We make components for small ventilation units and need a hobby-style servo motor to move the air flap, both in new units and as a spare.
Brackets, links and wiring are already in the field, so the sizes given for them are fixed.

1. Volume is 200,000 a year, built on our own lines. Our finest gear cutter is module 0.3. Production cost should stay under €2.20.
2. The bracket takes four 4 mm screws on 49 × 10.2 mm and a 42 × 22 mm opening for the body, relieved for the lead at the shaft end. Room: 60 mm long over the fixings, 30 mm below the bracket face, 25 mm above it with the arm on.
3. The shaft stands square to the bracket, on its centre line, 10.3 mm from the middle of the screw pattern, with the standard 25-tooth, 5.9 mm spline.
4. Include an arm for our links: 1.4 mm wire at 6 mm radius and 1.8 mm wire at 9 and 12 mm. A second link may hook on opposite, at 6 or 9 mm. The arm swings within 20 mm of the axis.
5. Travel is 90° each way, with hard stops no more than 10° beyond.
6. At 4.8 V: 315°/s unloaded, 0.30 N m peak, 0.10 N m lasting, 0.8 kg carried at 12 mm, and no more than 4 W drawn.
7. Supply is 4.8 to 6 V. A jammed flap at 6 V loads the shaft with 0.37 N m; nothing may break or overheat.
8. Command is 600 to 2,400 µs pulses at 50 Hz, centre 1,500 µs. The header has three 0.64 mm square pins at 2.54 mm, supply in the middle, 250 mm away.
9. Free play at the arm stays under 3°. The servo knows its position at switch-on in service.
10. Mass is at most 50 g.
11. Air is dusty and damp, 0 to 50 °C. Dust must not pass the case joints or the lead exit, and a tug on the lead must not reach its connections.

**Design reasoning**

**What a jammed flap asks**

The lasting load is mild: 0.8 kg × 9.81 × 0.012 m = 0.094 N m. The jam sizes the parts. At 6 V it puts 0.37 / 0.012 = 31 N on a link at 12 mm, and 62 N on one at 6 mm. Teeth, bearings and case are judged at 0.37 N m, the motor's heat at 0.10 N m.

**A motor with no torque to spare**

The 22 mm opening, less two walls, leaves room for a bought brushed motor 17.1 mm across and 18 mm long. It gives 13,000 rpm and 2.2 mN m at 4.8 V, and draws 0.78 A stalled, or 3.7 W. A stronger motor would soon pass 4 W.

With 0.87 efficiency a stage over four stages, and 3% lost in lead and bridge, 0.30 N m needs a ratio of 245. The speed allows at most 13,000 / 52.5 = 248. Tooth pairs of 9:47, 11:49, 10:35 and 11:33 make 244.3, which gives 0.299 N m and 319°/s.

Three stages would save a gear. The last one must stay near 3:1, because its module 0.5 wheel is already 17.2 mm across. The other two would then need 9:1 each, and 81 teeth at module 0.3 make a 24 mm wheel, wider than the opening.

**Folding the train over the motor**

With each gear on its own axis in a row, the centres add up to 8.4 + 9 + 9 + 11 = 37.4 mm. With the motor, last wheel and walls that is 57 mm, but the bracket's screws stand only 49 mm apart. So the first and third gears share a middle pin, and the second stands on an end pin almost in line with the motor's shaft. Motor and output axes are then 19.4 mm apart, and the case is 40.4 × 20.5 mm.

The end pin stands on a tower that bridges the motor's pinion and is open toward the first gear. Overlapping wheels lie 0.45 mm apart and each gear floats 0.2 mm, so hubs meet before wheels do. Both pins are hardened 1.5 mm ground pins, pressed into the deck and steadied by the top cover.

**Teeth in four materials**

Metal gears would take the jam easily, but three compound gears and an output wheel cut from bar work against the cost aim. All four are moulded.

The first gear carries only 12 mN m and is acetal. The second is glass-filled PBT, the third and the output gear glass-filled nylon. Their roots are estimated at up to 79 MPa in a jam, too much for plain acetal; this is to be tested. The last two stages have 25° teeth for thicker roots.

The motor pinion is the exception. Only 0.36 mm of wall remains between its roots and its bore, and a plastic ring that thin would creep loose. It is hobbed from brass at module 0.3, our finest cutter, and pressed on.

**Holding the output shaft without ball bearings**

The output gear runs on two identical acetal bushes, one on a stub of the deck and one in the top cover. With a link at 6 mm, the jam puts about 133 N on the upper bush: 133 / (6 × 2.8) = 8 MPa. At this speed two ball bearings would buy little, but acetal may creep under that load at 50 °C; if a load test shows it, the bushes need a stiffer plastic.

Play is 0.08 mm on the diameter, to leave room for damp and heat. Bores and seats must be moulded to about 0.01 mm. Four sloping ribs brace the lower stub to the corner posts and side walls.

**Knowing the angle and ending the travel**

A sensor on the motor would need homing at each switch-on. A 12 mm potentiometer under the deck, on the output axis, reads the arm directly. Its 220° track covers the 190° between stops. Crush ribs take up the play at its pilot, its peg and the flats of its shaft.

A tab on the output gear meets two blocks in the top cover at ±95°. The jam torque presses there with 0.37 / 0.0059 = 63 N.

**Three mouldings and four long screws**

The case weighs about 12 g in ABS. In aluminium it would be about 31 g, and the servo 60 g, over the limit. ABS also moulds with little finishing at this volume.

The case splits 8 and 26.5 mm above the base. The middle part holds the motor, both pins, the lower bush and the potentiometer; the top cover carries the upper bush and the mounting tabs. Walls are about 1.3 mm. All three parts pull straight along the shaft, and openings where the mould halves shut on each other lean by 3°, so no slides are needed. Stepped lips locate the covers and help to keep dust out. Both lips stop at the corner posts, and the lower one also has gaps beside the motor and at the lead, so each seam is to get an unbroken 0.5 mm bead of soft sealant that doesn't set. It lies outside lips and screws, on a flat that is 1 − 0.2 = 0.8 mm wide at the bevelled lower seam and 0.9 mm or more at the upper one. The lower bead closes on the grommet. This takes two more steps on the line, as the board goes in between. Four 1.7 × 30 mm screws reach 5.5 mm into the top cover's posts.

**The arm**

The arm is glass-filled nylon, 7 mm wide and 2.6 mm thick, with three holes on the long side and two on the short. Its 17.5 mm reach stays inside the 20 mm swing. A 2.6 mm screw clamps it to the end of the shaft.

**Board and lead**

One board lies inside the bottom cover. Motor tags and potentiometer legs are soldered straight into it, which saves wires and sockets. When the flap is blocked, the controller falls back to the lasting torque.

The lead is a three-wire 26 AWG ribbon, about 290 mm long outside the case, with a bought keyed plug. No wire crosses the moving joint. A rubber grommet is bonded to the ribbon and trapped in a notch, so its flanges take a tug.

**Closing it up**

- Pinion and upper bush are pressed in beforehand.
- The pins go into the deck, then the motor with two M1.6 screws, the first and second gears, the lower bush and the potentiometer.
- The output gear comes next. The third gear overhangs it and must follow.
- The top cover goes on over its bead of sealant, the unit is turned over, and the board is lowered in with its lead, soldered at five joints and lacquered.
- The second bead is laid, and the bottom cover and four screws close the case. At first power-up the servo feels for both stops and stores its centre, and then the arm goes on.

Four screws open it again, but the soldered board makes replacement of the whole servo the sensible service.

**Against the brief**

1. Cost: not costed; all pieces and line time must be summed against €2.20 before release. Moulded gears, plain bushes, straight-pull case tools and direct soldering serve it. Module 0.3: met.
2. Bracket and room: met, with 54.5 mm over the tabs, 26.5 mm below the face and 22.7 mm above it, float included. The grommet stands 2.2 mm out into the relief.
3. Shaft position and spline: met, 40.4 / 2 − 9.9 = 10.3 mm, and 25 teeth on 5.9 mm.
4. Link holes and swing: met, with 1.6 mm holes at 6 mm, 2 mm at 9 and 12 mm, and 17.5 of 20 mm.
5. Travel and stops: met, ±90° and ±95°.
6. Speed: to be tested; 319°/s leaves almost no margin for drag. Peak torque: missed, as 0.299 N m is a hair short. The motor needs a little more of both, with at least 2.21 mN m. The 0.8 kg needs 0.094 of 0.10 N m, also to be tested. Power: 3.7 of 4 W, but a winding at 0 °C draws about 8% more; to be measured, and capped by the controller if need be.
7. Jam: missed, and to be tested once mended. With a link at 12 mm the output wheel is estimated to move 0.13 mm, and its gap to the cover is only 0.15 mm at the tightest. A link at 6 mm doubles the side load, and the wheel will probably rub. A wider gap would not do: at 2 × 0.13 = 0.26 mm away from its pinion, the last mesh's contact ratio drops from 1.34 to 0.93 and the teeth lose hold. Before release a metal stub and a stiffer deck must keep the shift within 0.1 mm under that load, less than the gap and the 0.125 mm of room at the tooth tips. How stiff both can be made in the room round the potentiometer's shaft and pilot still has to be worked out. Heat in 50 °C air: to be tested, to set how soon the controller falls back.
8. Pulses: to be tested on the finished controller. Header and lead length: met, three contacts at 2.54 mm and 290 mm for 250 mm.
9. Free play: to be tested, estimated at 0.9° to 1.8°. Position at switch-on: met, by the potentiometer.
10. Mass: met by estimate, 41 of 50 g.
11. Dust at joints and lead: to be tested, like the tug. The two beads of sealant are to close what the lips leave open. Damp: to be tested, with the board lacquered after soldering.

There is no clutch, so a hard block at full speed can still break teeth, and the jam need is missed here too. Before release the first gear needs a slip clutch, set by test above the jam's 12 mN m and below what the teeth bear, at the price of another piece. Whether it fits into the 1.2 mm thick wheel and keeps its setting among greased parts must be tried first. The model below doesn't show these changes yet: it still has the 2.2 mN m motor, the moulded stub and the unstiffened deck, and lacks the clutch, the sealant and the board's lacquer.

Some weak spots stay open. The shaft has no seal; one that fits the 0.4 mm under the arm's hub must be worked out against dust and damp. Without power only the drag of motor and gears holds the flap; whether it may drift must be asked of the buyer. The case wall beside the output wheel is down to 0.9 mm, the price of the fixed shaft position.

design.py (build123d, millimetres) builds the pieces and their assembly, and ends with product, the parts list, where each made piece names the folder of its shop programs. Its other words: bodies: what moves as one, the first standing still; joins: how the copies of a body hold; joints: a tree, each at 0 in the pose drawn; stops: copies that meet at the end of a range; couples: gears, screws, belts and cables; cables: drawn only; order: each copy with the way it comes from, and how far; show: about six seconds of the product at work; stands: false if it is held, hung or bolted down; mounted: what a wall, door or bench holds; part_of: the larger machine; yearly: how many are made in a year; spec: the ratings, loads, sizes and flows of such a product; drives: what moves each axis; tools: tool points with their payload. Part 1 of 2:

FILE: design.py
"""Standard-size position servo: four spur stages, potentiometer feedback, cut-down two-arm horn.

The servo's own frame has X along the case, Y across it and Z along the shaft, from the base.
"""
from math import acos, asin, cos, degrees, pi, radians, sin, tan

from build123d import *


# Case
CASE_L, CASE_W, CASE_H = 40.4, 20.5, 38  # length and width at the lower seam
LOW_SEAM, HIGH_SEAM, SHAFT_TO_END = 8, 26.5, 9.9
WALL, FLOOR = 1.3, 1.3
DRAFT, INNER_DRAFT = 0.5, 1
SHUT_OFF = 3  # lean of the openings where the mould's halves shut on each other
CORNER_R, EDGE_R, BASE_EDGE_R, SEAM_BEVEL = 1.5, 0.7, 0.6, 0.2
LIP_H, SKIRT, LIP_PLAY, RIM = 0.9, 1, 0.03, 2.05  # stepped lip that locates each cover and keeps dust out, on a rim this thick
LEAD_IN, ROOT_R, NOOK_R = 0.3, 0.4, 0.6  # chamfers, and inside radii at floors and in corners
FIT, SLIP, SNUG = 0.05, 0.1, 0.02  # play on the diameter: in bought units, between mouldings, and on steel pilots
CRUSH, CRUSH_R = 0.03, 0.4  # a crush rib of this radius stands so far into what it grips
ROOF, REBATE_H = CASE_H - WALL, LIP_H + 2 * SLIP

# Mounting tabs of the standard servo size
TAB_SPAN, TAB_T, TAB_R, TAB_EDGE_R = 54.5, 2.5, 1.8, 0.2
MOUNT_X, MOUNT_Y, MOUNT_D, MOUNT_SLOT = 49, 10.2, 4.4, 1.3

# Case screws and their corner posts
SCREW_X, SCREW_Y = 35, 15.1
SCREW_D, SCREW_L, SCREW_HEAD_D, SCREW_HEAD_H = 1.7, 30, 3, 1.2
SCREW_CLEAR, SCREW_PILOT, PILOT_DEPTH = 1.9, 1.35, 9.5
SCREW_SEAT, SCREW_SEAT_D = 2, 3.3
POST_R, FOOT_R = 2.1, 2.9
POST_WAIST = 18  # the two core pins of a screw hole meet here

# Gear train, 244 : 1, as (module, pinion teeth, wheel teeth, pressure angle, shift)
# Pinions are shifted out and wheels in; the last two stages have 25 degree teeth for their stronger roots.
STAGE_1 = (0.3, 9, 47, 20, 0.4)
STAGE_2, STAGE_3, STAGE_4 = (0.3, 11, 49, 20, 0.45), (0.4, 10, 35, 25, 0.25), (0.5, 11, 33, 25, 0.3)
BACKLASH = 0.05  # taken off the wheels; in the last stage, half off the pinion


def centres(stage):
    return stage[0] * (stage[1] + stage[2]) / 2


def ratio(stage):
    return stage[2] / stage[1]


OUTPUT_X = CASE_L / 2 - SHAFT_TO_END
MIDDLE_X = OUTPUT_X - centres(STAGE_4)
END_X = MIDDLE_X - centres(STAGE_3)
MOTOR_X = MIDDLE_X - centres(STAGE_1)
TRAVEL, OVERRUN = 90, 5  # degrees each way by pulses, and on to the stops

# Levels of the gear train above the base
DECK, GEAR_1_Z = 23.8, 24.1
DECK_UNDER = DECK - WALL
FACE_1, FACE_2, FACE_3, FACE_4 = 1.2, 2.3, 3.2, 3.8
END_FLOAT, FACE_GAP = 0.2, 0.45  # the hubs stop each gear 0.25 before its wheel meets the next
RECESS_H, HUB_H = 0.4, 0.2  # under the first gear for the pin's boss, and the third gear's thrust hub
GEAR_2_Z = GEAR_1_Z + FACE_1 + FACE_GAP
OUTPUT_Z = GEAR_2_Z + FACE_2 + FACE_GAP
GEAR_3_Z = OUTPUT_Z - HUB_H
GEAR_TOP = OUTPUT_Z + FACE_4 + FACE_GAP + FACE_3

# Gear pins, ISO 8734, pressed to the floors of their seats in the deck and steadied by the top cover
PIN_D, MIDDLE_PIN_L, END_PIN_L, MIDDLE_PIN_Z, END_PIN_Z = 1.5, 16, 10, 22.5, 27.1
PIN_PRESS, GEAR_PLAY = 0.02, 0.03  # on the diameter, precision-moulded to 0.01 on ground core pins
PIN_SEAT_D, PIN_SOCKET_D, GEAR_BORE = PIN_D - PIN_PRESS, PIN_D + SNUG, PIN_D + GEAR_PLAY
PIN_BOSS_R, PIN_BOSS_TOP, PIN_LEAD, PIN_FLOAT = 1.8, GEAR_1_Z + RECESS_H, 0.2, 0.2
SOCKET_SLOT = 0.2  # the end pin's socket is so much longer along the case, for the scatter of the pins' distance

# Tower of the end pin, and the gears' bodies
TOWER_R, TOWER_STEP, TOWER_NECK_R, TOWER_TOP = 3.2, 27.6, 2.1, 30.1
GEAR_ROOM = 0.2  # round the tips of a wheel
HAT_BORE, HAT_D, HAT_WALL = 7, 9.4, 1.2
DISH_IN, DISH_OUT, DISH_DEPTH = 2.4, 5.2, 1.2
HUB_R = 1.3  # within the roots of the first gear's pinion

# Room for the vestiges of the gears' gates: a groove in the deck under the first, a pocket in the second
GATE_1_R, GATE_1_DEPTH, GATE_2_R, GATE_2_DEPTH = 3.3, 0.3, 5, 0.5
GATE_ROOM_W, GATE_ROOM_DRAFT = 2, 30

# Output gear and its two bushes, each pressed into the case on one side and running on the other
JOURNAL_D, SHOULDER_D, BUSH_D, BUSH_H, BUSH_LEAD = 6, 6.8, 8.5, 3, 0.2
BUSH_PRESS, UPPER_PLAY, LOWER_PLAY = 0.03, 0.08, 0.08  # on the diameter, precision-moulded to 0.01; pressing, damp and temperature take up part of the play
BUSH_GATE_R, BUSH_NOTCH_L, BUSH_NOTCH_DEPTH = 3.6, 3, 0.5  # the gate lies in a notch across one end
BUSH_BORE = JOURNAL_D + UPPER_PLAY
STUB_D, COVER_SEAT_D, GEAR_SEAT_D = BUSH_BORE + BUSH_PRESS, BUSH_D - BUSH_PRESS, BUSH_D + LOWER_PLAY
DECK_BOSS_D, DECK_BOSS_TOP, STUB_BORE = 7.2, 28, 3.4
THRUST_Z = DECK_BOSS_TOP + BUSH_H  # the gear stands on the lower bush
STOP_W, STOP_R, STOP_TOP = 2.4, 7, 36.2
LEDGE_IN, LEDGE_L, LEDGE_W, LEDGE_T, LEDGE_Z = 4.8, 4.6, 5.2, 2.2, 34.2
RIB_L, RIB_T, RIB_H, RIB_SLOPE, RIB_ANGLES = 6.6, 1, 3.9, 15, (45, 120)

# Teardrop boss on the top face
BOSS_R, LOBE_R, LOBE_X, BOSS_H, BOSS_DRAFT, BOSS_EDGE_R = 5.6, 3.1, 0.7, 3, 3, 0.5
RING_D, RING_H, RING_EDGE_R = 9.4, 0.4, 0.3  # raised ring round the shaft
SHAFT_HOLE_D, HOLLOW_X, HOLLOW_L, HOLLOW_W = 6.6, 3.2, 3.4, 4.4

# 25-tooth servo spline, 5.9 mm
SPLINE_TEETH, SPLINE_D, SPLINE_ROOT_D, SPLINE_PLAY = 25, 5.9, 5.4, 0.05
SPLINE_Z, SPLINE_TOP, SPLINE_LEAD = 41.5, 46, 0.4

# Horn
HORN_ANGLE = -57
HORN_Z, HORN_H, HORN_HUB_D, HUB_BLEND_H = 41.8, 6.7, 8.4, 2
ARM_LONG, ARM_SHORT, ARM_W, ARM_T = 17.5, 12.5, 7, 2.6
LONG_END_R, SHORT_END_R, ARM_EDGE_R = 3, 2.2, 0.5
BLUNT_BEVEL_L, BLUNT_BEVEL_H = 1.6, 0.8
LINK_FIRST, LINK_PITCH, LINKS_LONG, LINKS_SHORT = 6, 3, (1.6, 2, 2), (1.6, 2)  # hole sizes from the hub outward
HORN_SEAT_D, HORN_SEAT_DEPTH = 4.8, 1.2
HORN_SCREW_D, HORN_SCREW_L, HORN_HEAD_D, HORN_HEAD_H = 2.6, 8, 4.6, 1.7
HORN_SCREW_CLEAR, HORN_PILOT, HORN_PILOT_DEPTH = 2.8, 2.2, 9.5

# Motor of the round 020 frame, and its seat
MOTOR_D, MOTOR_L, MOTOR_Z = 17.1, 18, 21.9
NOSE_D, NOSE_H, TAIL_H = 4.6, 1, 1.2
MOTOR_SHAFT_D, MOTOR_SHAFT_L = 1.5, 3.9
FRONT_WALL, ROTOR_ROOM, AIR_GAP = 3, 13.5, 0.3
ARMATURE_D, ARMATURE_L, ARMATURE_Z, POLE_GAP, COMMUTATOR_D = 12, 9, 4, 1.4, 3.2
MOTOR_SCREW_D, MOTOR_SCREW_L, MOTOR_HEAD_D, MOTOR_HEAD_H = 1.6, 4, 3.2, 1.3
MOTOR_SCREW_PITCH, MOTOR_SCREW_CLEAR, MOTOR_TAP_DEPTH, MOTOR_PAD_W = 10, 1.8, 2.7, 3.8
MOTOR_KEY_X, MOTOR_KEY_D, MOTOR_KEY_H = -5, 1.5, 1.2  # one peg in a hole of the front face: the motor seats one way round only
TAG_PITCH, TAG_W, TAG_T, TAG_L = 12, 1.2, 0.3, 1.5
PINION_L, PINION_BORE, PINION_MOUTH, PINION_ROOM_D = 2.6, 1.48, 0.1, 4.4
CRADLE_Z, CRADLE_T, CRADLE_W, CRADLE_PLAY, END_RIB_PITCH, LIP_GAP = 15, 1.2, 12, 0.2, 7, 7

# Potentiometer with long legs, its crush ribs and its clips
POT_D, POT_H, POT_BUSH_D, POT_BUSH_H = 12, 6, 5, 1.5
POT_SHAFT_D, POT_FLATS, POT_FLATS_L, POT_SHAFT_TOP, WIPER_D, WIPER_T = 3, 2, 4, 34.5, 9.4, 2.8
POT_PEG_X, POT_PEG_D, POT_RIBS, FLAT_RIB_PITCH = 4.9, 1.4, 6, 1.5
POT_LEG_X, POT_LEG_PITCH, POT_LEG_T, POT_TIP_W, POT_TIP_L = -1.3, 2.5, 0.4, 0.6, 1.7
CLIP_T, CLIP_BARB, CLIP_NOSE, CLIP_RAMP = 1.1, 0.5, 2, 1.2
CLIP_SLOPE, CLIP_PRELOAD = 15, 0.15  # each arm stays bent so far, and its sloping barb wedges the body against the deck
WINDOW_L, WINDOW_W = 3.6, 1.7

# Control board, parts toward the bottom cover
BOARD_L, BOARD_W, BOARD_T, BOARD_Z = 35.7, 15.8, 0.8, 3.8  # BOARD_Z: its bare side
BOARD_NOTCH_R, BOARD_CORNER_R, TAIL_HOLE_D, TAG_HOLE_D = 2.4, 0.3, 5, 1.5
PILLAR_X, PILLAR_PITCH, PILLAR_D, PEG_D, PEG_L, PEG_HOLE_D = 4, 13, 2.6, 1.1, 1.9, 1.3
PINCH, PINCH_Y, PINCH_T, PINCH_PITCH = 0.04, 5.9, 1.1, 2.6  # the bottom cover's ribs and feet stand so far into the board
LEAD_PAD_X, PAD_PITCH, WIRE_HOLE_D = 12, 2.2, 0.8
POT_PAD_X, POT_HOLE_D, SOLDER_Z = OUTPUT_X + POT_LEG_X, 1, MOTOR_Z - MOTOR_L - TAG_L  # SOLDER_Z: the tips of tags and legs

# Lead and grommet
WIRE_D, FAN_L = 1.4, 2.5  # FAN_L: the wires part this far before the plug
NOTCH_W, NOTCH_H = 6.4, 3.4  # the notch is widest at its mouth
SQUEEZE, GRIP = 0.2, 0.1  # the case squeezes each side of the grommet's neck by a sixth, and its slot grips the ribbon
BEAD_H, BEAD_R, BEAD_PITCH = 0.15, 0.3, 0.8  # beads in the slot, which bite into the insulation
FLANGE_RIM, FLANGE_T, SLEEVE_L, SLEEVE_R, SLEEVE_TAPER = 0.9, 1, 1.2, 1.2, 12
LEAD_Z = LOW_SEAM + NOTCH_H / 2

# Keyed servo plug for a three-pin 2.54 mm header with 0.64 mm square pins
PLUG_L, PLUG_W, PLUG_T, PLUG_PITCH = 15.5, 8.4, 2.8, 2.54
COLLAR_L, COLLAR_STEP, KEY_W, KEY_H = 5, 0.3, 0.9, 1
CONTACT_L, CONTACT_W, CONTACT_X, HEADER_PIN = 11.5, 1.6, 3, 0.64
LANCE_X, LANCE_L, LANCE_W, LATCH_L, LATCH_W = 9, 2.5, 1, 3.5, 1.4
CRIMP_L, SOCKET_L, ENTRY_W = 2, 6.5, 0.9

AXIS_HEIGHT = 21
SERVO = Pos(0, 0, AXIS_HEIGHT) * Rot(90, 0, 0)

LEAD_TURN = [(26.8, -7.9, 20.7), (28.6, -3.6, 19.8), (26.9, 0.7, 18.8), (23, 3.1, 18.1), (14, 4.5, 17.5), (0, 10, 18)]  # bends of about four wire diameters
LEAD_RUN = [(-14.5, 19, 20), (-23.5, 31, 21.5), (-21.5, 52, 21.5), (-0.5, 68, 20.5), (25, 71, 21), (42.5, 64, 22),
            (55.5, 50, 21.5), (67, 20, 19.5), (74.5, -2, 17.5), (83, -16, 17), (91, -26.5, 16), (97, -32.5, 14.5)]
PLUG_X, PLUG_Y, PLUG_DIP, PLUG_LEAN = 106, -35, 27, 12
PLUG_Z = PLUG_L * sin(radians(PLUG_DIP)) + (PLUG_W * cos(radians(PLUG_LEAN)) + PLUG_T * sin(radians(PLUG_LEAN))) / 2 * cos(radians(PLUG_DIP))
PLUG = Pos(PLUG_X, PLUG_Y, PLUG_Z) * Rot(Y=PLUG_DIP) * Rot(X=90 + PLUG_LEAN)

UP, DOWN = (Align.CENTER, Align.CENTER, Align.MIN), (Align.CENTER, Align.CENTER, Align.MAX)


def level(z):
    return Plane.XY.offset(z)


def rims(part, z):
    """The edges that lie in the level z."""
    return part.edges().filter_by(lambda e: all(abs((e @ t).Z - z) < 1e-4 for t in (0, 0.4, 1)))


def rings(part, z, *diameters):
    """The circles of these diameters in the level z."""
    return rims(part, z).filter_by(GeomType.CIRCLE).filter_by(lambda e: any(abs(2 * e.radius - d) < 0.02 for d in diameters))


def lean(height):
    """What the draft takes off a wall of that height."""
    return height * tan(radians(DRAFT))


def drafted(sketch, amount, angle=DRAFT, end_r=0):
    """The sketch drawn up or down along Z, its walls leaning inward by the draft and its far end rounded by end_r."""
    start = Plane(sketch.faces()[0].center(), z_dir=(0, 0, amount))
    prisms = [Solid.extrude(face, (0, 0, amount)) for face in sketch.faces()]
    prisms = [prism.draft([f for f in prism.faces() if abs(f.normal_at().Z) < 0.5], start, angle) for prism in prisms]
    return [prism.fillet(end_r, rims(prism, start.origin.Z + amount)) if end_r else prism for prism in prisms]


def case_size(z, inset=0):
    """Length and width of the case, which is drafted both ways from the lower seam."""
    back = inset + lean(abs(z - LOW_SEAM))
    return CASE_L - 2 * back, CASE_W - 2 * back


def case_outline(z, inset=0):
    with BuildSketch(level(z)) as outline:
        RectangleRounded(*case_size(z, inset), CORNER_R - inset)
    return outline.sketch


def room_outline(z, wall=WALL, post=POST_R, nook=NOOK_R):
    """The inside of the case, between its four corner posts."""
    with BuildSketch(level(z)) as room:
        Rectangle(*case_size(z, wall))
        with GridLocations(SCREW_X + 2 * post, SCREW_Y + 2 * post, 2, 2):
            RectangleRounded(4 * post, 4 * post, post, mode=Mode.SUBTRACT)
        fillet(room.vertices().filter_by(lambda v: abs(v.X) > SCREW_X / 2 + FIT or abs(v.Y) > SCREW_Y / 2 + FIT), nook)
    return room.sketch


def boss_outline(z):
    """The teardrop round the output shaft and over the middle pin."""
    splay = degrees(asin((BOSS_R - LOBE_R) / (OUTPUT_X - LOBE_X)))
    with BuildSketch(level(z)) as teardrop:
        with BuildLine():
            big = CenterArc((OUTPUT_X, 0), BOSS_R, -90 - splay, 180 + 2 * splay)
            small = CenterArc((LOBE_X, 0), LOBE_R, 90 + splay, 180 - 2 * splay)
            Line(big @ 1, small @ 0)
            Line(small @ 1, big @ 0)
        make_face()
    return teardrop.sketch


def pinion_tip(stage):
    return stage[0] * (stage[1] / 2 + 1 + stage[4])


def wheel_tip(stage):
    return stage[0] * (stage[2] / 2 + 1 - stage[4])


def gear_outline(z, module, count, pressure_angle, shift, thinned):
    """Involute teeth with rounded roots, the first tooth on +X."""
    angle, pitch = radians(pressure_angle), module * count / 2
    base, tip, root = pitch * cos(angle), pitch + module * (1 + shift), pitch - module * (1.25 - shift)
    foot = root + module / 4
    involute = lambda a: tan(a) - a
    half = lambda r: (pi / 2 + 2 * shift * tan(angle) - thinned / module) / count + involute(angle) - involute(acos(min(base / r, 1)))
    polar = lambda r, a: (r * cos(a), r * sin(a))
    radii = [foot + (tip - foot) * k / 5 for k in range(6)]
    with BuildLine() as tooth:
        rising = Spline([polar(r, -half(r)) for r in radii])
        falling = Spline([polar(r, half(r)) for r in reversed(radii)])
        ThreePointArc(rising @ 1, (tip, 0), falling @ 0)
        ThreePointArc(falling @ 1, polar(root, pi / count), polar(foot, 2 * pi / count - half(foot)))
    with BuildSketch(level(z)) as gear:
        make_face([edge.rotate(Axis.Z, 360 * k / count) for k in range(count) for edge in tooth.edges()])
    return gear.sketch


def pinion_outline(z, stage, thinned=0):
    return gear_outline(z, stage[0], stage[1], stage[3], stage[4], thinned)


def wheel_outline(z, stage, thinned=BACKLASH):
    return gear_outline(z, stage[0], stage[2], stage[3], -stage[4], thinned)


def spline_outline(z, play=0, turned=0):
    """The serration of the output shaft, with flats on its tips and roots."""
    step = 2 * pi / SPLINE_TEETH
    form = [(SPLINE_ROOT_D, -0.4), (SPLINE_D, -0.13), (SPLINE_D, 0.13), (SPLINE_ROOT_D, 0.4)]
    with BuildSketch(level(z)) as serration:
        Polygon([((d + play) / 2 * cos((k + f) * step), (d + play) / 2 * sin((k + f) * step)) for k in range(SPLINE_TEETH) for d, f in form], align=None, rotation=turned)
    return serration.sketch


def dust_lip(z):
    """A spigot between the posts, with a lead-in; the room is cut out of it afterwards."""
    with BuildPart() as lip:
        extrude(room_outline(z, SKIRT + LIP_PLAY, POST_R + NOOK_R + LIP_PLAY), LIP_H)
        chamfer(rims(lip, z + LIP_H), LEAD_IN / 2)
    return lip.part


def clip_taper():
    """Each clip of the potentiometer and its window share their flanks, which close in away from the deck."""
    with BuildPart() as taper:
        with BuildSketch(Plane.XZ):
            with Locations(Pos(OUTPUT_X, DECK) * Rot(Z=180)):
                Trapezoid(WINDOW_L, WALL + POT_H + CLIP_NOSE, 90 - SHUT_OFF, align=(Align.CENTER, Align.MIN))
        extrude(amount=CASE_W / 2, both=True)
    return taper.part


def clip_windows():
    """Openings in the deck through which the barbs of the potentiometer's clips are moulded."""
    depth, span = WALL + POT_H + CLIP_BARB, POT_D + 5 * FIT
    with BuildPart() as windows:
        with BuildSketch(level(DECK), mode=Mode.PRIVATE) as openings:
            with Locations((OUTPUT_X, 0)):
                Rectangle(WINDOW_L, span)
        add(drafted(openings.sketch, -depth))
        add(clip_taper(), mode=Mode.INTERSECT)
        # The sloping faces of the barbs, and the windows' leaning backs
        with BuildSketch(Plane.YZ.offset(OUTPUT_X)):
            with Locations(Pos(POT_D / 2 - CLIP_PRELOAD, DECK_UNDER - POT_H) * Rot(Z=CLIP_SLOPE)):
                Rectangle(2 * WINDOW_W, WINDOW_W, align=(Align.CENTER, Align.MAX))
            mirror(about=Plane.YZ)
            with Locations((0, DECK)):
                Trapezoid(span - 2 * WINDOW_W + 2 * depth * tan(radians(SHUT_OFF)), depth, 90 - SHUT_OFF, align=(Align.CENTER, Align.MAX))
        extrude(amount=WINDOW_L, both=True, mode=Mode.SUBTRACT)
    return windows.part


def motor_cradle():
    """A curved bulkhead and two ribs on the end wall, with a lead-in for the can."""
    radius = MOTOR_D / 2 + CRADLE_PLAY
    with BuildPart() as cradle:
        with BuildSketch(level(DECK_UNDER), mode=Mode.PRIVATE) as pocket:
            with Locations((MOTOR_X, 0)):
                Circle(radius + CRADLE_T)
            with Locations((MOTOR_X + radius, 0)):
                Rectangle(radius, CRADLE_W, mode=Mode.INTERSECT)
            with Locations((WALL / 2 - CASE_L / 2, 0)), GridLocations(0, END_RIB_PITCH, 1, 2):
                Rectangle(4 * WALL, CRADLE_T, align=(Align.MIN, Align.CENTER))
            with Locations((MOTOR_X, 0)):
                Circle(radius, mode=Mode.SUBTRACT)
        add(drafted(pocket.sketch, CRADLE_Z - DECK_UNDER, INNER_DRAFT))
        with Locations((MOTOR_X, 0, CRADLE_Z)):
            Cone(radius + 1.5 * LEAD_IN, radius, 3 * LEAD_IN, align=UP, mode=Mode.SUBTRACT)
    return cradle.part


def boss_ribs():
    """Four ribs that slope down from the lower bush's boss, two to the corner posts and two to the side walls."""
    with BuildPart() as ribs:
        with BuildSketch(level(DECK)):
            with Locations(*[Pos(OUTPUT_X, 0) * Rot(Z=angle) * Pos(RIB_L, 0) for angle in RIB_ANGLES]):
                Rectangle(RIB_L, RIB_T)
            mirror(about=Plane.XZ)
        extrude(amount=RIB_H, taper=DRAFT)
        with Locations((OUTPUT_X, 0, DECK)):
            Cone(RIB_L / 2 + RIB_H / tan(radians(RIB_SLOPE)), RIB_L / 2, RIB_H, align=UP, mode=Mode.INTERSECT)
    return ribs.part


def pinion_room():
    """The hollow for the motor's pinion, which opens the end pin's tower toward the first gear."""
    with BuildPart() as room:
        with BuildSketch(level(MOTOR_Z)):
            with Locations((MOTOR_X, 0)):
                Circle(PINION_ROOM_D / 2)
        extrude(amount=MOTOR_SHAFT_L + LEAD_IN, taper=SHUT_OFF)
    return room.part


def gate_pocket():
    """A dimple in the second gear's underside, in which the vestige of its gate clears the first gear."""
    with BuildPart() as pocket:
        with BuildSketch():
            with Locations((0, GATE_2_R)):
                Circle(GATE_ROOM_W / 2)
        extrude(amount=GATE_2_DEPTH, taper=GATE_ROOM_DRAFT)
    return pocket.part


def bush_notch():
    """Keeps the vestige of the bush's gate off its seat and its thrust face, whichever way up it goes in."""
    with BuildPart() as notch:
        with BuildSketch():
            with Locations((BUSH_GATE_R, 0)):
                Rectangle(BUSH_NOTCH_L, GATE_ROOM_W)
        extrude(amount=BUSH_NOTCH_DEPTH, taper=GATE_ROOM_DRAFT)
    return notch.part


def make_bottom_cover():
    with BuildPart() as cover:
        add(drafted(case_outline(LOW_SEAM), -LOW_SEAM))
        fillet(rims(cover, 0), BASE_EDGE_R)
        chamfer(rims(cover, LOW_SEAM), SEAM_BEVEL)
        # Dust lip, left off at the grommet's end and beside the motor
        add(dust_lip(LOW_SEAM))
        add(drafted(room_outline(LOW_SEAM + LIP_H, RIM), FLOOR - LOW_SEAM - LIP_H, end_r=ROOT_R), mode=Mode.SUBTRACT)
        with Locations((CASE_L / 2, 0, LOW_SEAM)):
            Box(4 * WALL, SCREW_Y, LIP_H, align=UP, mode=Mode.SUBTRACT)
        with Locations((MOTOR_X, 0, LOW_SEAM)):
            Box(LIP_GAP, CASE_W, LIP_H, align=UP, mode=Mode.SUBTRACT)
        # The side walls are eased for the motor
        with Locations((MOTOR_X, 0, FLOOR)):
            Cone(MOTOR_D / 2 + CRADLE_PLAY, MOTOR_D / 2 + CRADLE_PLAY + lean(LOW_SEAM), LOW_SEAM + LIP_H - FLOOR, align=UP, mode=Mode.SUBTRACT)
        # Feet over the screw heads bear on the board's corners, and a rib each side of a peg pinches it on the pillar
        with BuildSketch(level(FLOOR)):
            with GridLocations(SCREW_X, SCREW_Y, 2, 2):
                Circle(FOOT_R)
            with Locations((PILLAR_X, 0)), GridLocations(PINCH_PITCH, PINCH_Y + CASE_W / 2, 2, 2):
                Rectangle(PINCH_T, CASE_W / 2 - PINCH_Y)
            Rectangle(*case_size(0, WALL / 2), mode=Mode.INTERSECT)
        extrude(amount=BOARD_Z - BOARD_T + PINCH - FLOOR)
        # Screw holes
        with GridLocations(SCREW_X, SCREW_Y, 2, 2):
            Cone(SCREW_CLEAR / 2, SCREW_CLEAR / 2 + lean(LOW_SEAM), LOW_SEAM, align=UP, mode=Mode.SUBTRACT)
            Cylinder(SCREW_SEAT_D / 2, SCREW_SEAT, align=UP, mode=Mode.SUBTRACT)
    return cover.part


def make_middle_case():
    top, pilot_seat = HIGH_SEAM + LIP_H, POT_BUSH_H + LEAD_IN
    with BuildPart() as case:
        add(drafted(case_outline(LOW_SEAM), HIGH_SEAM - LOW_SEAM))
        # Dust lip above, rebate below, and the rooms on both sides of the deck
        add(dust_lip(HIGH_SEAM))
        add(drafted(room_outline(top, RIM, nook=ROOT_R + FIT), DECK - top, end_r=ROOT_R), mode=Mode.SUBTRACT)
        add(drafted(room_outline(LOW_SEAM), DECK_UNDER - LOW_SEAM, end_r=ROOT_R), mode=Mode.SUBTRACT)
        add(drafted(room_outline(LOW_SEAM, SKIRT), REBATE_H), mode=Mode.SUBTRACT)
        # Notch for the grommet
        with BuildSketch(level(LOW_SEAM)):
            with Locations((CASE_L / 2, 0)):
                Rectangle(4 * WALL, NOTCH_W)
        extrude(amount=NOTCH_H, taper=SHUT_OFF, mode=Mode.SUBTRACT)
        add(motor_cradle())
        # Motor seat, and the floor of the middle pin's seat
        with BuildSketch(level(DECK_UNDER)):
            with Locations((MOTOR_X, 0)):
                Circle(NOSE_D / 2 + WALL)
                SlotCenterToCenter(MOTOR_SCREW_PITCH, MOTOR_PAD_W, rotation=90)
            with Locations((MIDDLE_X, 0)):
                Circle(PIN_D / 2 + WALL)
        extrude(amount=MOTOR_Z - DECK_UNDER)
        # Peg that clocks the motor
        with Locations((MOTOR_X + MOTOR_KEY_X, 0, MOTOR_Z - MOTOR_KEY_H)):
            Cylinder(MOTOR_KEY_D / 2, DECK_UNDER - MOTOR_Z + MOTOR_KEY_H, align=UP)
        chamfer(rings(case, MOTOR_Z - MOTOR_KEY_H, MOTOR_KEY_D), LEAD_IN)
        # Pillars that carry the board, webbed to the side walls; their pegs enter it before the legs and tags do
        with BuildSketch(level(DECK_UNDER), mode=Mode.PRIVATE) as pillars:
            with Locations((PILLAR_X, 0)), GridLocations(0, PILLAR_PITCH, 1, 2):
                Circle(PILLAR_D / 2)
        add(drafted(pillars.sketch, BOARD_Z - DECK_UNDER))
        with BuildSketch(level(DECK_UNDER), mode=Mode.PRIVATE) as webs:
            with Locations((PILLAR_X, 0)), GridLocations(0, PILLAR_PITCH + PILLAR_D, 1, 2):
                Rectangle(CRADLE_T, PILLAR_D)
        add(drafted(webs.sketch, LOW_SEAM + 2 * LIP_H - DECK_UNDER))
        with Locations((PILLAR_X, 0, BOARD_Z)), GridLocations(0, PILLAR_PITCH, 1, 2):
            Cylinder(PEG_D / 2, PEG_L, align=DOWN)
        chamfer(rims(case, BOARD_Z - PEG_L), LEAD_IN)
        # Clips for the potentiometer
        with BuildSketch(level(DECK_UNDER), mode=Mode.PRIVATE) as clips:
            with Locations((OUTPUT_X, 0)), GridLocations(0, POT_D + CLIP_T - CLIP_BARB, 1, 2):
                Rectangle(WINDOW_L, CLIP_T + CLIP_BARB)
        add([clip & clip_taper() for clip in drafted(clips.sketch, -(POT_H + CLIP_NOSE))])
        noses = rims(case, DECK_UNDER - POT_H - CLIP_NOSE).filter_by(Axis.X).filter_by(lambda e: abs(e.center().Y) < POT_D / 2)
        for nose in noses:
            tip = case.faces().filter_by(Plane.XY).sort_by_distance(nose.center())[0]
            chamfer(case.edges().sort_by_distance(nose.center())[0], CLIP_BARB + 2 * FIT, CLIP_RAMP, reference=tip)
        add(clip_windows(), mode=Mode.SUBTRACT)
        # Tower for the end pin, cut back for the first gear, and that gear's thrust seat
        for radius, height in (TOWER_R, TOWER_STEP), (TOWER_NECK_R, TOWER_TOP):
            with BuildSketch(level(DECK), mode=Mode.PRIVATE) as tower:
                with Locations((END_X, 0)):
                    Circle(radius)
                with Locations((MIDDLE_X, 0)):
                    Circle(wheel_tip(STAGE_1) + GEAR_ROOM, mode=Mode.SUBTRACT)
            add(drafted(tower.sketch, height - DECK, INNER_DRAFT))
        with Locations((MIDDLE_X, 0, DECK)):
            Cylinder(PIN_BOSS_R, PIN_BOSS_TOP - DECK, align=UP)
        # Groove in which the vestige of the first gear's gate runs
        with BuildSketch(Plane.XZ):
            with Locations(Pos(MIDDLE_X + GATE_1_R, DECK) * Rot(Z=180)):
                Trapezoid(GATE_ROOM_W, GATE_1_DEPTH, 90 - GATE_ROOM_DRAFT, align=(Align.CENTER, Align.MIN))
        revolve(axis=Axis((MIDDLE_X, 0, 0), (0, 0, 1)), mode=Mode.SUBTRACT)
        # Ribbed boss with the stub for the lower bush
        with BuildSketch(level(DECK)):
            with Locations((OUTPUT_X, 0)):
                Circle(DECK_BOSS_D / 2)
        extrude(amount=DECK_BOSS_TOP - DECK, taper=INNER_DRAFT)
        add(boss_ribs())
        with Locations((OUTPUT_X, 0, DECK_BOSS_TOP)):
            Cylinder(STUB_D / 2, BUSH_H - END_FLOAT, align=UP)
        chamfer(rings(case, THRUST_Z - END_FLOAT, STUB_D), LEAD_IN)
        # Seats of the potentiometer, the motor and the two pins
        with Locations((OUTPUT_X, 0, DECK_UNDER)):
            Cylinder((POT_BUSH_D + SLIP) / 2, pilot_seat, align=UP, mode=Mode.SUBTRACT)
            Cone(STUB_BORE / 2 + lean(THRUST_Z - DECK_UNDER), STUB_BORE / 2, THRUST_Z - DECK_UNDER, align=UP, mode=Mode.SUBTRACT)
            with Locations((POT_PEG_X, 0)):
                Cylinder((POT_PEG_D + SLIP) / 2, WALL, align=UP, mode=Mode.SUBTRACT)
        add(pinion_room(), mode=Mode.SUBTRACT)
        with Locations((MOTOR_X, 0, MOTOR_Z)):
            Cylinder((NOSE_D + SNUG) / 2, NOSE_H + END_FLOAT, align=UP, mode=Mode.SUBTRACT)
            with GridLocations(0, MOTOR_SCREW_PITCH, 1, 2):
                Cylinder(MOTOR_SCREW_CLEAR / 2, DECK - MOTOR_Z, align=UP, mode=Mode.SUBTRACT)
        with Locations((MIDDLE_X, 0, MIDDLE_PIN_Z), (END_X, 0, END_PIN_Z)):
            Cylinder(PIN_SEAT_D / 2, END_PIN_L, align=UP, mode=Mode.SUBTRACT)
        chamfer(rings(case, MOTOR_Z, NOSE_D + SNUG) + rings(case, DECK_UNDER, POT_BUSH_D + SLIP), LEAD_IN)
        chamfer(rings(case, PIN_BOSS_TOP, PIN_SEAT_D) + rings(case, TOWER_TOP, PIN_SEAT_D), PIN_LEAD)
        # Crush ribs round the potentiometer's pilot and on both sides of its peg
        with Locations((OUTPUT_X, 0, DECK_UNDER + pilot_seat)), PolarLocations(POT_BUSH_D / 2 - CRUSH + CRUSH_R, POT_RIBS, 180 / POT_RIBS):
            Cylinder(CRUSH_R, pilot_seat - LEAD_IN, align=DOWN)
        with Locations((OUTPUT_X + POT_PEG_X, 0, DECK_UNDER)), GridLocations(0, POT_PEG_D + 2 * (CRUSH_R - CRUSH), 1, 2):
            Cylinder(CRUSH_R, WALL, align=UP)
        # Screw holes
        for end in LOW_SEAM, HIGH_SEAM:
            with BuildSketch(level(end), mode=Mode.PRIVATE) as holes:
                with GridLocations(SCREW_X, SCREW_Y, 2, 2):
                    Circle(SCREW_CLEAR / 2 + lean(abs(end - POST_WAIST)))
            add(drafted(holes.sketch, POST_WAIST - end), mode=Mode.SUBTRACT)
    return case.part


def make_top_cover():
    boss_top = CASE_H + BOSS_H
    with BuildPart() as cover:
        # Tabs with four slotted holes
        with BuildSketch(level(HIGH_SEAM)):
            RectangleRounded(TAB_SPAN, case_size(HIGH_SEAM)[1], TAB_R)
        extrude(amount=TAB_T, taper=DRAFT)
        with BuildSketch(level(HIGH_SEAM)):
            with GridLocations(MOUNT_X, MOUNT_Y, 2, 2):
                Circle(MOUNT_D / 2)
            with GridLocations(TAB_SPAN, MOUNT_Y, 2, 2):
                Rectangle(MOUNT_D, MOUNT_SLOT)
        extrude(amount=TAB_T, mode=Mode.SUBTRACT)
        upright = cover.edges().filter_by(lambda e: abs(e.center().Z - HIGH_SEAM - TAB_T / 2) < FIT)
        fillet(upright.filter_by(lambda e: abs(abs(abs(e.center().Y) - MOUNT_Y / 2) - MOUNT_SLOT / 2) < FIT), 1.5 * TAB_EDGE_R)
        fillet(rims(cover, HIGH_SEAM + TAB_T), TAB_EDGE_R)
        # Hood and teardrop boss
        add(drafted(case_outline(HIGH_SEAM), CASE_H - HIGH_SEAM))
        fillet(rims(cover, CASE_H), EDGE_R)
        add(drafted(boss_outline(CASE_H), BOSS_H, BOSS_DRAFT))
        fillet(rims(cover, boss_top), BOSS_EDGE_R)
        fillet(cover.faces().filter_by(Plane.XY).sort_by(Axis.Z)[-2].inner_wires()[0].edges(), BOSS_EDGE_R)
        with Locations((OUTPUT_X, 0, boss_top)):
            Cylinder(RING_D / 2, RING_H, align=UP)
        fillet(rims(cover, boss_top + RING_H), RING_EDGE_R)
        # Radius at the root of each tab
        with BuildSketch(Plane.XZ):
            with Locations((case_size(HIGH_SEAM + TAB_T)[0] / 2 - FIT, HIGH_SEAM + TAB_T)):
                Rectangle(ROOT_R + FIT, ROOT_R, align=Align.MIN)
                with Locations((ROOT_R + FIT + 0.01, ROOT_R + 0.01)):
                    Circle(ROOT_R, mode=Mode.SUBTRACT)
            mirror(about=Plane.YZ)
        extrude(amount=CASE_W / 2 - CORNER_R - ROOT_R, both=True)
        # Gear room, eased for the output gear, and the rebate
        add(drafted(room_outline(HIGH_SEAM), ROOF - HIGH_SEAM, end_r=ROOT_R), mode=Mode.SUBTRACT)
        with BuildSketch(level(HIGH_SEAM)):
            with Locations((OUTPUT_X, 0)):
                Circle(wheel_tip(STAGE_4) + GEAR_ROOM)
        extrude(amount=OUTPUT_Z + FACE_4 + END_FLOAT + FACE_GAP - HIGH_SEAM, taper=DRAFT, mode=Mode.SUBTRACT)
        add(drafted(room_outline(HIGH_SEAM, SKIRT), REBATE_H), mode=Mode.SUBTRACT)
        # Two ledges that end the travel, each a cored block on the roof and the side wall
        with BuildSketch(level(ROOF), mode=Mode.PRIVATE) as ledges:
            with Locations(Pos(OUTPUT_X, 0) * Rot(Z=TRAVEL + OVERRUN) * Pos(LEDGE_IN, STOP_W / 2)):
                Rectangle(LEDGE_L, LEDGE_W, align=Align.MIN)
                with Locations((LEDGE_T, LEDGE_T)):
                    Rectangle(LEDGE_L, LEDGE_W - LEDGE_T - WALL, align=Align.MIN, mode=Mode.SUBTRACT)
            with Locations((MIDDLE_X, 0)):
                Circle(wheel_tip(STAGE_3) + 2 * GEAR_ROOM, mode=Mode.SUBTRACT)
            mirror(about=Plane.XZ)
        add(drafted(ledges.sketch, LEDGE_Z - ROOF))
        # Sockets for the two pins: the middle one is round and reaches up into the lobe, the end one is a slot in a boss cut back for the third gear
        socket_z = GEAR_TOP + END_FLOAT
        with BuildSketch(level(socket_z)):
            with Locations((END_X, 0)):
                Circle(PIN_BOSS_R)
            with Locations((MIDDLE_X, 0)):
                Circle(wheel_tip(STAGE_3) + GEAR_ROOM, mode=Mode.SUBTRACT)
                Circle(PIN_BOSS_R)
        extrude(amount=ROOF - socket_z)
        with Locations((MIDDLE_X, 0, socket_z)):
            Cylinder(PIN_SOCKET_D / 2, MIDDLE_PIN_Z + MIDDLE_PIN_L + PIN_FLOAT - socket_z, align=UP, mode=Mode.SUBTRACT)
        with BuildSketch(level(socket_z)):
            with Locations((END_X, 0)):
                SlotCenterToCenter(SOCKET_SLOT, PIN_SOCKET_D)
        extrude(amount=END_PIN_Z + END_PIN_L + PIN_FLOAT - socket_z, mode=Mode.SUBTRACT)
        # The lobe is cored out; seat of the upper bush and hole for the shaft
        with BuildSketch(level(ROOF), mode=Mode.PRIVATE) as hollow:
            with Locations((HOLLOW_X, 0)):
                RectangleRounded(HOLLOW_L, HOLLOW_W, EDGE_R)
        add(drafted(hollow.sketch, BOSS_H, INNER_DRAFT, ROOT_R), mode=Mode.SUBTRACT)
        with Locations((OUTPUT_X, 0, ROOF)):
            Cylinder(COVER_SEAT_D / 2, BUSH_H, align=UP, mode=Mode.SUBTRACT)
            Cylinder(SHAFT_HOLE_D / 2, boss_top + RING_H - ROOF, align=UP, mode=Mode.SUBTRACT)
        # Pilot holes of the case screws
        mouth = SCREW_PILOT + lean(PILOT_DEPTH)
        with Locations((0, 0, HIGH_SEAM)), GridLocations(SCREW_X, SCREW_Y, 2, 2):
            Cone(mouth / 2, mouth / 2 - lean(PILOT_DEPTH), PILOT_DEPTH, align=UP, mode=Mode.SUBTRACT)
            Cone(SCREW_CLEAR / 2, SCREW_CLEAR / 2 - 2 * LEAD_IN, 2 * LEAD_IN, align=UP, mode=Mode.SUBTRACT)
        chamfer(rings(cover, ROOF, COVER_SEAT_D), LEAD_IN)
        chamfer(rings(cover, socket_z, PIN_SOCKET_D), PIN_LEAD)
    return cover.part


def make_motor_pinion():
    """Reamed, and pressed on the motor's shaft."""
    with BuildPart() as pinion:
        extrude(pinion_outline(0, STAGE_1), PINION_L)
        Cylinder(PINION_BORE / 2, PINION_L, align=UP, mode=Mode.SUBTRACT)
        chamfer(rings(pinion, 0, PINION_BORE), PINION_MOUTH)
    return pinion.part


def make_first_gear():
    """Stands on the boss of the middle pin, which reaches into its recess."""
    height = GEAR_3_Z - GEAR_1_Z
    with BuildPart() as gear:
        extrude(wheel_outline(0, STAGE_1), FACE_1)
        extrude(pinion_outline(FACE_1, STAGE_2), height - FACE_1)
        Cone(PIN_BOSS_R + GEAR_ROOM + RECESS_H, PIN_BOSS_R + GEAR_ROOM, RECESS_H, align=UP, mode=Mode.SUBTRACT)
        Cylinder(GEAR_BORE / 2, height, align=UP, mode=Mode.SUBTRACT)
        chamfer(rings(gear, RECESS_H, GEAR_BORE), PIN_LEAD)
    return gear.part


def make_second_gear():
    """A top hat over the end pin's tower."""
    ceiling, height = TOWER_TOP - GEAR_2_Z, GEAR_TOP - GEAR_2_Z
    with BuildPart() as gear:
        extrude(wheel_outline(0, STAGE_2), FACE_2)
        with BuildSketch(level(FACE_2)):
            Circle(HAT_D / 2)
        extrude(amount=ceiling + HAT_WALL - FACE_2, taper=INNER_DRAFT)
        fillet(rims(gear, ceiling + HAT_WALL), HAT_WALL)
        fillet(rings(gear, FACE_2, HAT_D), ROOT_R)
        extrude(Rot(Z=180 / STAGE_3[1]) * pinion_outline(ceiling + HAT_WALL, STAGE_3), height - ceiling - HAT_WALL)
        with BuildSketch(mode=Mode.PRIVATE) as hollow:
            Circle(HAT_BORE / 2)
        add(drafted(hollow.sketch, ceiling, INNER_DRAFT, ROOT_R), mode=Mode.SUBTRACT)
        Cylinder(GEAR_BORE / 2, height, align=UP, mode=Mode.SUBTRACT)
        chamfer(rings(gear, ceiling, GEAR_BORE), PIN_LEAD)
        add(gate_pocket(), mode=Mode.SUBTRACT)
    return gear.part


def make_third_gear():
    """Stands on the first gear with a thrust hub, pinion down and dished wheel up."""
    height = GEAR_TOP - GEAR_3_Z
    with BuildPart() as gear:
        Cylinder(HUB_R, HUB_H, align=UP)
        extrude(pinion_outline(HUB_H, STAGE_4, BACKLASH / 2), GEAR_TOP - FACE_3 - OUTPUT_Z)
        extrude(wheel_outline(height - FACE_3, STAGE_3), FACE_3)
        with BuildSketch(level(height)):
            Circle(DISH_OUT)
            Circle(DISH_IN, mode=Mode.SUBTRACT)
        extrude(amount=-DISH_DEPTH, mode=Mode.SUBTRACT)
        fillet(rims(gear, height - DISH_DEPTH), LEAD_IN)
        Cylinder(GEAR_BORE / 2, height, align=UP, mode=Mode.SUBTRACT)
        chamfer(rings(gear, 0, GEAR_BORE), PIN_LEAD / 2)
    return gear.part


def make_output_gear():
    """Wheel, stop tab, journal and spline in one, keyed to the potentiometer."""
    shoulder, top, ceiling = ROOF - END_FLOAT - OUTPUT_Z, SPLINE_TOP - OUTPUT_Z, THRUST_Z - OUTPUT_Z
    with BuildPart() as gear:
        extrude(Rot(Z=180 / STAGE_4[2]) * wheel_outline(0, STAGE_4, BACKLASH / 2), FACE_4)
        # Shaft
        with BuildSketch(level(FACE_4)):
            Circle(SHOULDER_D / 2)
        extrude(amount=shoulder - FACE_4, taper=DRAFT)
        with Locations((0, 0, shoulder)):
            Cylinder(JOURNAL_D / 2, BUSH_H, align=UP)
        with Locations((0, 0, shoulder + BUSH_H)):
            Cone(JOURNAL_D / 2, (SPLINE_D + SPLINE_PLAY) / 2, SPLINE_Z - OUTPUT_Z - shoulder - BUSH_H, align=UP)
        add(drafted(spline_outline(SPLINE_Z - OUTPUT_Z, turned=HORN_ANGLE), SPLINE_TOP - SPLINE_Z))
        with BuildSketch(Plane.XZ):
            Polygon((SPLINE_D / 2 - SPLINE_LEAD, top), (SPLINE_D / 2 + SPLINE_LEAD, top - 2 * SPLINE_LEAD), (SPLINE_D / 2 + SPLINE_LEAD, top), align=None)
        revolve(axis=Axis.Z, mode=Mode.SUBTRACT)
        # Stop tab
        with BuildSketch(level(FACE_4)):
            Rectangle(STOP_R, STOP_W, align=(Align.MIN, Align.CENTER))
        extrude(amount=STOP_TOP - OUTPUT_Z - FACE_4, taper=DRAFT)
        # Bore that runs on the lower bush, and a socket whose four crush ribs grip the potentiometer's flats at any end float
        Cylinder(GEAR_SEAT_D / 2, ceiling, align=UP, mode=Mode.SUBTRACT)
        depth = POT_SHAFT_TOP + 2 * LEAD_IN - THRUST_Z
        mouth = SLIP + 2 * lean(depth)
        with BuildSketch(level(ceiling), mode=Mode.PRIVATE) as socket:
            Circle((POT_SHAFT_D + mouth) / 2)
            Rectangle(2 * POT_SHAFT_D, POT_FLATS + mouth, mode=Mode.INTERSECT)
        add(drafted(socket.sketch, depth), mode=Mode.SUBTRACT)
        with Locations((0, 0, ceiling + depth)), GridLocations(FLAT_RIB_PITCH, POT_FLATS + 2 * (CRUSH_R - CRUSH), 2, 2):
            Cylinder(CRUSH_R, depth - 3 * LEAD_IN, align=DOWN)
        # Pilot hole of the horn screw
        with Locations((0, 0, top)):
            Cone((HORN_PILOT - lean(HORN_PILOT_DEPTH)) / 2, (HORN_PILOT + lean(HORN_PILOT_DEPTH)) / 2, HORN_PILOT_DEPTH, align=DOWN, mode=Mode.SUBTRACT)
            Cone(HORN_SCREW_CLEAR / 2 - 2 * LEAD_IN, HORN_SCREW_CLEAR / 2, 2 * LEAD_IN, align=DOWN, mode=Mode.SUBTRACT)
        chamfer(rings(gear, 0, GEAR_SEAT_D), LEAD_IN)
    return gear.part


def make_bush():
    """One is pressed on the deck's stub and the output gear runs on it; one is pressed into the top cover round the journal."""
    with BuildPart() as bush:
        Cylinder(BUSH_D / 2, BUSH_H, align=UP)
        chamfer(bush.edges().filter_by(GeomType.CIRCLE), BUSH_LEAD)
        Cylinder(BUSH_BORE / 2, BUSH_H, align=UP, mode=Mode.SUBTRACT)
        add(bush_notch(), mode=Mode.SUBTRACT)
    return bush.part


def make_horn():
    under = HORN_H - ARM_T
    with BuildPart() as horn:
        with BuildSketch(level(under)) as arm:
            with Locations(((ARM_LONG - ARM_SHORT) / 2, 0)):
                Rectangle(ARM_LONG + ARM_SHORT, ARM_W)
            fillet(arm.vertices().group_by(Axis.X)[-1], LONG_END_R)
            fillet(arm.vertices().group_by(Axis.X)[0], SHORT_END_R)
        extrude(amount=ARM_T, taper=INNER_DRAFT)
        fillet(rims(horn, HORN_H), ARM_EDGE_R)
        with BuildSketch(Plane.XZ):
            Polygon((-ARM_SHORT, HORN_H - BLUNT_BEVEL_H), (BLUNT_BEVEL_L - ARM_SHORT, HORN_H), (-ARM_SHORT, HORN_H), align=None)
        extrude(amount=ARM_W, both=True, mode=Mode.SUBTRACT)
        with BuildSketch(level(under), mode=Mode.PRIVATE) as hub:
            Circle(HORN_HUB_D / 2)
        add(drafted(hub.sketch, -under, INNER_DRAFT))
        # The hub blends into the arm's flanks
        with Locations((0, 0, under)):
            Cone(HORN_HUB_D / 2, ARM_W / 2 - ARM_EDGE_R / 2, HUB_BLEND_H, align=UP)
        # Link holes
        for side, sizes in (1, LINKS_LONG), (-1, LINKS_SHORT):
            for k, d in enumerate(sizes):
                with Locations((side * (LINK_FIRST + k * LINK_PITCH), 0, HORN_H)):
                    Hole(d / 2)
        # Spline socket with its lead-in
        add(drafted(spline_outline(0, SPLINE_PLAY), SPLINE_TOP - HORN_Z), mode=Mode.SUBTRACT)
        Cone(SPLINE_D / 2 + SPLINE_LEAD / 2, SPLINE_D / 2 - SPLINE_LEAD, 1.5 * SPLINE_LEAD, align=UP, mode=Mode.SUBTRACT)
        with Locations((0, 0, HORN_H)):
            CounterBoreHole(HORN_SCREW_CLEAR / 2, HORN_SEAT_D / 2, HORN_SEAT_DEPTH)
    return horn.part


def make_grommet():
    """Strain relief, bonded to the ribbon, along X from the outer face of the end wall."""
    neck = WALL + SLIP
    with BuildPart() as grommet:
        with BuildSketch(Plane.YZ):
            Trapezoid(NOTCH_W + 2 * SQUEEZE, NOTCH_H + 2 * SQUEEZE, 90 - SHUT_OFF)
        extrude(amount=-neck)
        with BuildSketch(Plane.YZ):
            RectangleRounded(NOTCH_W + 2 * FLANGE_RIM, NOTCH_H + 2 * FLANGE_RIM, FLANGE_RIM)
        extrude(amount=FLANGE_T)
        with BuildSketch(Plane.YZ.offset(-neck)):
            with Locations((0, FLANGE_RIM / 2)):
                RectangleRounded(NOTCH_W + 2 * FLANGE_RIM, NOTCH_H + FLANGE_RIM, FLANGE_RIM / 2)
        extrude(amount=-FLANGE_T)
        with BuildSketch(Plane.YZ.offset(FLANGE_T)):
            RectangleRounded(NOTCH_W, NOTCH_H + FLANGE_RIM / 2, SLEEVE_R)
        extrude(amount=SLEEVE_L, taper=SLEEVE_TAPER)
        with BuildSketch(Plane.YZ):
            SlotOverall(3 * WIRE_D - GRIP, WIRE_D - GRIP)
        extrude(amount=NOTCH_W, both=True, mode=Mode.SUBTRACT)
        with Locations((-neck / 2, 0, 0)), Locations(Plane.XZ), GridLocations(BEAD_PITCH, WIRE_D - GRIP + 2 * (BEAD_R - BEAD_H), 2, 2):
            Cylinder(BEAD_R, 3 * WIRE_D)
    return grommet.part


def board_outline():
    with BuildSketch() as outline:
        Rectangle(BOARD_L, BOARD_W)
        with GridLocations(SCREW_X + 2 * BOARD_NOTCH_R, SCREW_Y + 2 * BOARD_NOTCH_R, 2, 2):
            RectangleRounded(4 * BOARD_NOTCH_R, 4 * BOARD_NOTCH_R, BOARD_NOTCH_R, mode=Mode.SUBTRACT)
        fillet(outline.vertices().filter_by(lambda v: abs(v.X) > BOARD_L / 2 - FIT or abs(v.Y) > BOARD_W / 2 - FIT), BOARD_CORNER_R)
    return outline.sketch

def make_board():
    """The bare control board, its corners cut away for the screw posts."""
    with BuildPart() as board:
        extrude(board_outline(), BOARD_T)
        with BuildSketch():
            with Locations((MOTOR_X, 0)):
                Circle(TAIL_HOLE_D / 2)
                with GridLocations(0, TAG_PITCH, 1, 2):
                    Circle(TAG_HOLE_D / 2)
            with Locations((PILLAR_X, 0)), GridLocations(0, PILLAR_PITCH, 1, 2):
                Circle(PEG_HOLE_D / 2)
            with Locations((LEAD_PAD_X, 0)), GridLocations(0, PAD_PITCH, 1, 3):
                Circle(WIRE_HOLE_D / 2)
            with Locations((POT_PAD_X, 0)), GridLocations(0, POT_LEG_PITCH, 1, 3):
                Circle(POT_HOLE_D / 2)
        extrude(amount=BOARD_T, mode=Mode.SUBTRACT)
    return board.part


def make_motor():
    """Can, magnet and end cap of the bought motor, its front face at z = 0."""
    with BuildPart() as motor:
        Cylinder(MOTOR_D / 2, MOTOR_L, align=DOWN)
        fillet(rims(motor, 0), EDGE_R)
        # Bearing bosses and solder tags
        Cylinder(NOSE_D / 2, NOSE_H, align=UP)
        chamfer(rims(motor, NOSE_H), LEAD_IN)
        with Locations((0, 0, -MOTOR_L)):
            Cylinder(NOSE_D / 2, TAIL_H, align=DOWN)
            with GridLocations(0, TAG_PITCH, 1, 2):
                Box(2 * TAG_W, TAG_W, MOTOR_Z - MOTOR_L - BOARD_Z, align=DOWN)
                Box(TAG_W, TAG_T, TAG_L, align=DOWN)
        # Room for the rotor, two tapped holes and the locating hole
        with Locations((0, 0, -FRONT_WALL)):
            Cylinder(ARMATURE_D / 2 + AIR_GAP, ROTOR_ROOM, align=DOWN, mode=Mode.SUBTRACT)
        with Locations((0, 0, NOSE_H)):
            Cylinder((MOTOR_SHAFT_D + FIT) / 2, NOSE_H + MOTOR_L + TAIL_H / 2, align=DOWN, mode=Mode.SUBTRACT)
        with GridLocations(0, MOTOR_SCREW_PITCH, 1, 2):
            Cylinder(MOTOR_SCREW_D / 2, MOTOR_TAP_DEPTH, align=DOWN, mode=Mode.SUBTRACT)
        with Locations((MOTOR_KEY_X, 0)):
            Cylinder((MOTOR_KEY_D + SLIP) / 2, MOTOR_KEY_H + LEAD_IN, align=DOWN, mode=Mode.SUBTRACT)
    return motor.part


def make_motor_rotor():
    """Shaft, three-pole armature and commutator of the bought motor."""
    with BuildPart() as rotor:
        with Locations((0, 0, MOTOR_SHAFT_L)):
            Cylinder(MOTOR_SHAFT_D / 2, MOTOR_SHAFT_L + MOTOR_L + TAIL_H / 2 - FIT, align=DOWN)
        chamfer(rims(rotor, MOTOR_SHAFT_L), LEAD_IN / 2)
        with Locations((0, 0, -FRONT_WALL - FIT)):
            Cylinder(COMMUTATOR_D / 2, ROTOR_ROOM - 2 * FIT, align=DOWN)
        with BuildSketch(level(-ARMATURE_Z)):
            Circle(ARMATURE_D / 2)
            with PolarLocations(ARMATURE_D / 2, 3):
                SlotOverall(ARMATURE_D / 2, POLE_GAP, mode=Mode.SUBTRACT)
        extrude(amount=-ARMATURE_L)
    return rotor.part


def make_potentiometer():
    """Body of the bought potentiometer, its front face at z = 0."""
    with BuildPart() as pot:
        Cylinder(POT_D / 2, POT_H, align=DOWN)
        chamfer(rims(pot, 0), LEAD_IN)
        # Pilot and locating peg
        Cylinder(POT_BUSH_D / 2, POT_BUSH_H, align=UP)
        with Locations((POT_PEG_X, 0)):
            Cylinder(POT_PEG_D / 2, WALL, align=UP)
        chamfer(rims(pot, POT_BUSH_H) + rims(pot, WALL), LEAD_IN)
        # Three stiff legs, whose pointed tips go straight into the board
        tips = SOLDER_Z - DECK_UNDER
        with Locations((POT_LEG_X, 0, tips)), GridLocations(0, POT_LEG_PITCH, 1, 3):
            Box(POT_LEG_T, POT_TIP_W, POT_TIP_L, align=UP)
            with Locations((0, 0, POT_TIP_L)):
                Box(POT_LEG_T, TAG_W, -POT_H - tips - POT_TIP_L, align=UP)
        chamfer(rims(pot, tips), POT_LEG_T / 3)
        # Room for the wiper and its shaft
        with Locations((0, 0, -POT_H / 2)):
            Cylinder(WIPER_D / 2 + AIR_GAP, WIPER_T + 2 * FIT, mode=Mode.SUBTRACT)
            Cylinder((POT_SHAFT_D + FIT) / 2, POT_H, align=UP, mode=Mode.SUBTRACT)
    return pot.part


def make_potentiometer_shaft():
    """Flatted shaft and wiper carrier of the bought potentiometer."""
    top = POT_SHAFT_TOP - DECK_UNDER
    with BuildPart() as shaft:
        with Locations((0, 0, -POT_H / 2)):
            Cylinder(WIPER_D / 2, WIPER_T)
            Cylinder(POT_SHAFT_D / 2, top + POT_H / 2, align=UP)
        with Locations((0, 0, top)), GridLocations(0, POT_FLATS + POT_SHAFT_D, 1, 2):
            Box(POT_SHAFT_D, POT_SHAFT_D, POT_FLATS_L, align=DOWN, mode=Mode.SUBTRACT)
        chamfer(rims(shaft, top), LEAD_IN)
    return shaft.part


def make_pin(length):
    """ISO 8734, hardened and ground."""
    with BuildPart() as pin:
        Cylinder(PIN_D / 2, length, align=UP)
        chamfer(pin.edges().filter_by(GeomType.CIRCLE), LEAD_IN / 2)
    return pin.part


def make_screw(d, length, head_d, head_h):
    """A pan head screw with a cross recess; its shank points to -z."""
    with BuildPart() as screw:
        Cylinder(head_d / 2, head_h, align=UP)
        fillet(rims(screw, head_h), head_h / 2)
        Cylinder(d / 2, length, align=DOWN)
        chamfer(rims(screw, -length), d / 8)
        with BuildSketch(Plane.XZ, Plane.YZ):
            Polygon((-0.3 * head_d, head_h), (-0.1 * head_d, head_h / 5), (0.1 * head_d, head_h / 5), (0.3 * head_d, head_h), align=None)
        extrude(amount=d / 8, both=True, mode=Mode.SUBTRACT)
        with Locations((0, 0, head_h)):
            Cone(0.08 * head_d, 0.22 * head_d, 0.7 * head_h, align=DOWN, mode=Mode.SUBTRACT)
    return screw.part


def make_plug():
    """Housing of the bought plug, along X from its rear."""
    along = (Align.MIN, Align.CENTER, Align.CENTER)
    with BuildPart() as plug:
        Box(PLUG_L, PLUG_W, PLUG_T, align=along)
        Box(COLLAR_L, PLUG_W + 2 * COLLAR_STEP, PLUG_T + 2 * COLLAR_STEP, align=along)
        with Locations((COLLAR_L, PLUG_W / 2, PLUG_T / 2)):
            Box(PLUG_L - COLLAR_L, KEY_W, KEY_H, align=(Align.MIN, Align.MAX, Align.MIN))
        # Mouth, chambers, pin entries and latch windows
        Box(CONTACT_X, 2 * PLUG_PITCH + CONTACT_W + FIT, CONTACT_W + FIT, align=along, mode=Mode.SUBTRACT)
        with GridLocations(0, PLUG_PITCH, 1, 3):
            Box(CONTACT_X + CONTACT_L, CONTACT_W + FIT, CONTACT_W + FIT, align=along, mode=Mode.SUBTRACT)
            Box(PLUG_L, ENTRY_W, ENTRY_W, align=along, mode=Mode.SUBTRACT)
            with Locations((LANCE_X, 0, -PLUG_T / 2)):
                Box(LATCH_L, LATCH_W, PLUG_T / 2, align=along, mode=Mode.SUBTRACT)
        chamfer(plug.faces().sort_by(Axis.X)[-1].inner_wires().edges(), LEAD_IN)
    return plug.part


def make_contact():
    """Crimp socket with its locking lance, in the plug's coordinates."""
    along = (Align.MIN, Align.CENTER, Align.CENTER)
    with BuildPart() as contact:
        with Locations((CONTACT_X, 0)):
            Box(CONTACT_L, CONTACT_W, CONTACT_W, align=along)
        with BuildSketch(Plane.XZ):
            Polygon((LANCE_X, -CONTACT_W / 2), (LANCE_X, 2 * FIT - PLUG_T / 2), (LANCE_X + LANCE_L, -CONTACT_W / 2), align=None)
        extrude(amount=LANCE_W / 2, both=True)
        with BuildSketch(Plane.YZ.offset(CONTACT_X)):
            Circle(WIRE_D / 2)
        extrude(amount=CRIMP_L, mode=Mode.SUBTRACT)
        with Locations((CONTACT_X + CONTACT_L - SOCKET_L, 0)):
            Box(SOCKET_L, HEADER_PIN, HEADER_PIN, align=along, mode=Mode.SUBTRACT)
    return contact.part


def at(x, y, z, frame=SERVO):
    """A point of the servo's or the plug's frame, in the product's."""
    return [round(v, 3) for v in (frame * Pos(x, y, z)).position]


def way(x, y, z, frame=SERVO):
    return [round(v, 4) for v in Vector(at(x, y, z, frame)) - Vector(at(0, 0, 0, frame))]


def lead_wire(side):
    """One wire of the ribbon, from its pad through the grommet to its contact; side is 1, 0 or -1."""
    bend, sleeve = LEAD_Z - BOARD_Z, CASE_L / 2 + FLANGE_T + SLEEVE_L
    quarter = [(radians(a), side * pitch) for a, pitch in ((0, PAD_PITCH), (45, (PAD_PITCH + WIRE_D) / 2), (90, WIRE_D))]
    through = [(at(LEAD_PAD_X + bend * (1 - cos(a)), y, BOARD_Z + bend * sin(a)), way(sin(a), 0, cos(a))) for a, y in quarter]
    through.append((at(sleeve, side * WIRE_D, LEAD_Z), way(1, 0, 0)))
    path = [Vector(p) for p in (at(sleeve, 0, LEAD_Z), *LEAD_TURN, *LEAD_RUN, at(-FAN_L, 0, 0, PLUG))]
    for last, point, following in zip(path, path[1:], path[2:]):
        back, on = point - last, following - point
        ahead = (back / back.length ** 2 + on / on.length ** 2).normalized()
        across = (Vector(0, 0, 1) - ahead * ahead.Z).normalized()
        through.append(([round(v, 3) for v in point + across * side * WIRE_D], [round(v, 4) for v in ahead]))
    for x, pitch in (-FAN_L, WIRE_D), (CONTACT_X, PLUG_PITCH), (CONTACT_X + CRIMP_L, PLUG_PITCH):
        through.append((at(x, side * pitch, 0, PLUG), way(1, 0, 0, PLUG)))
    return [["frame", *point] for point in through]
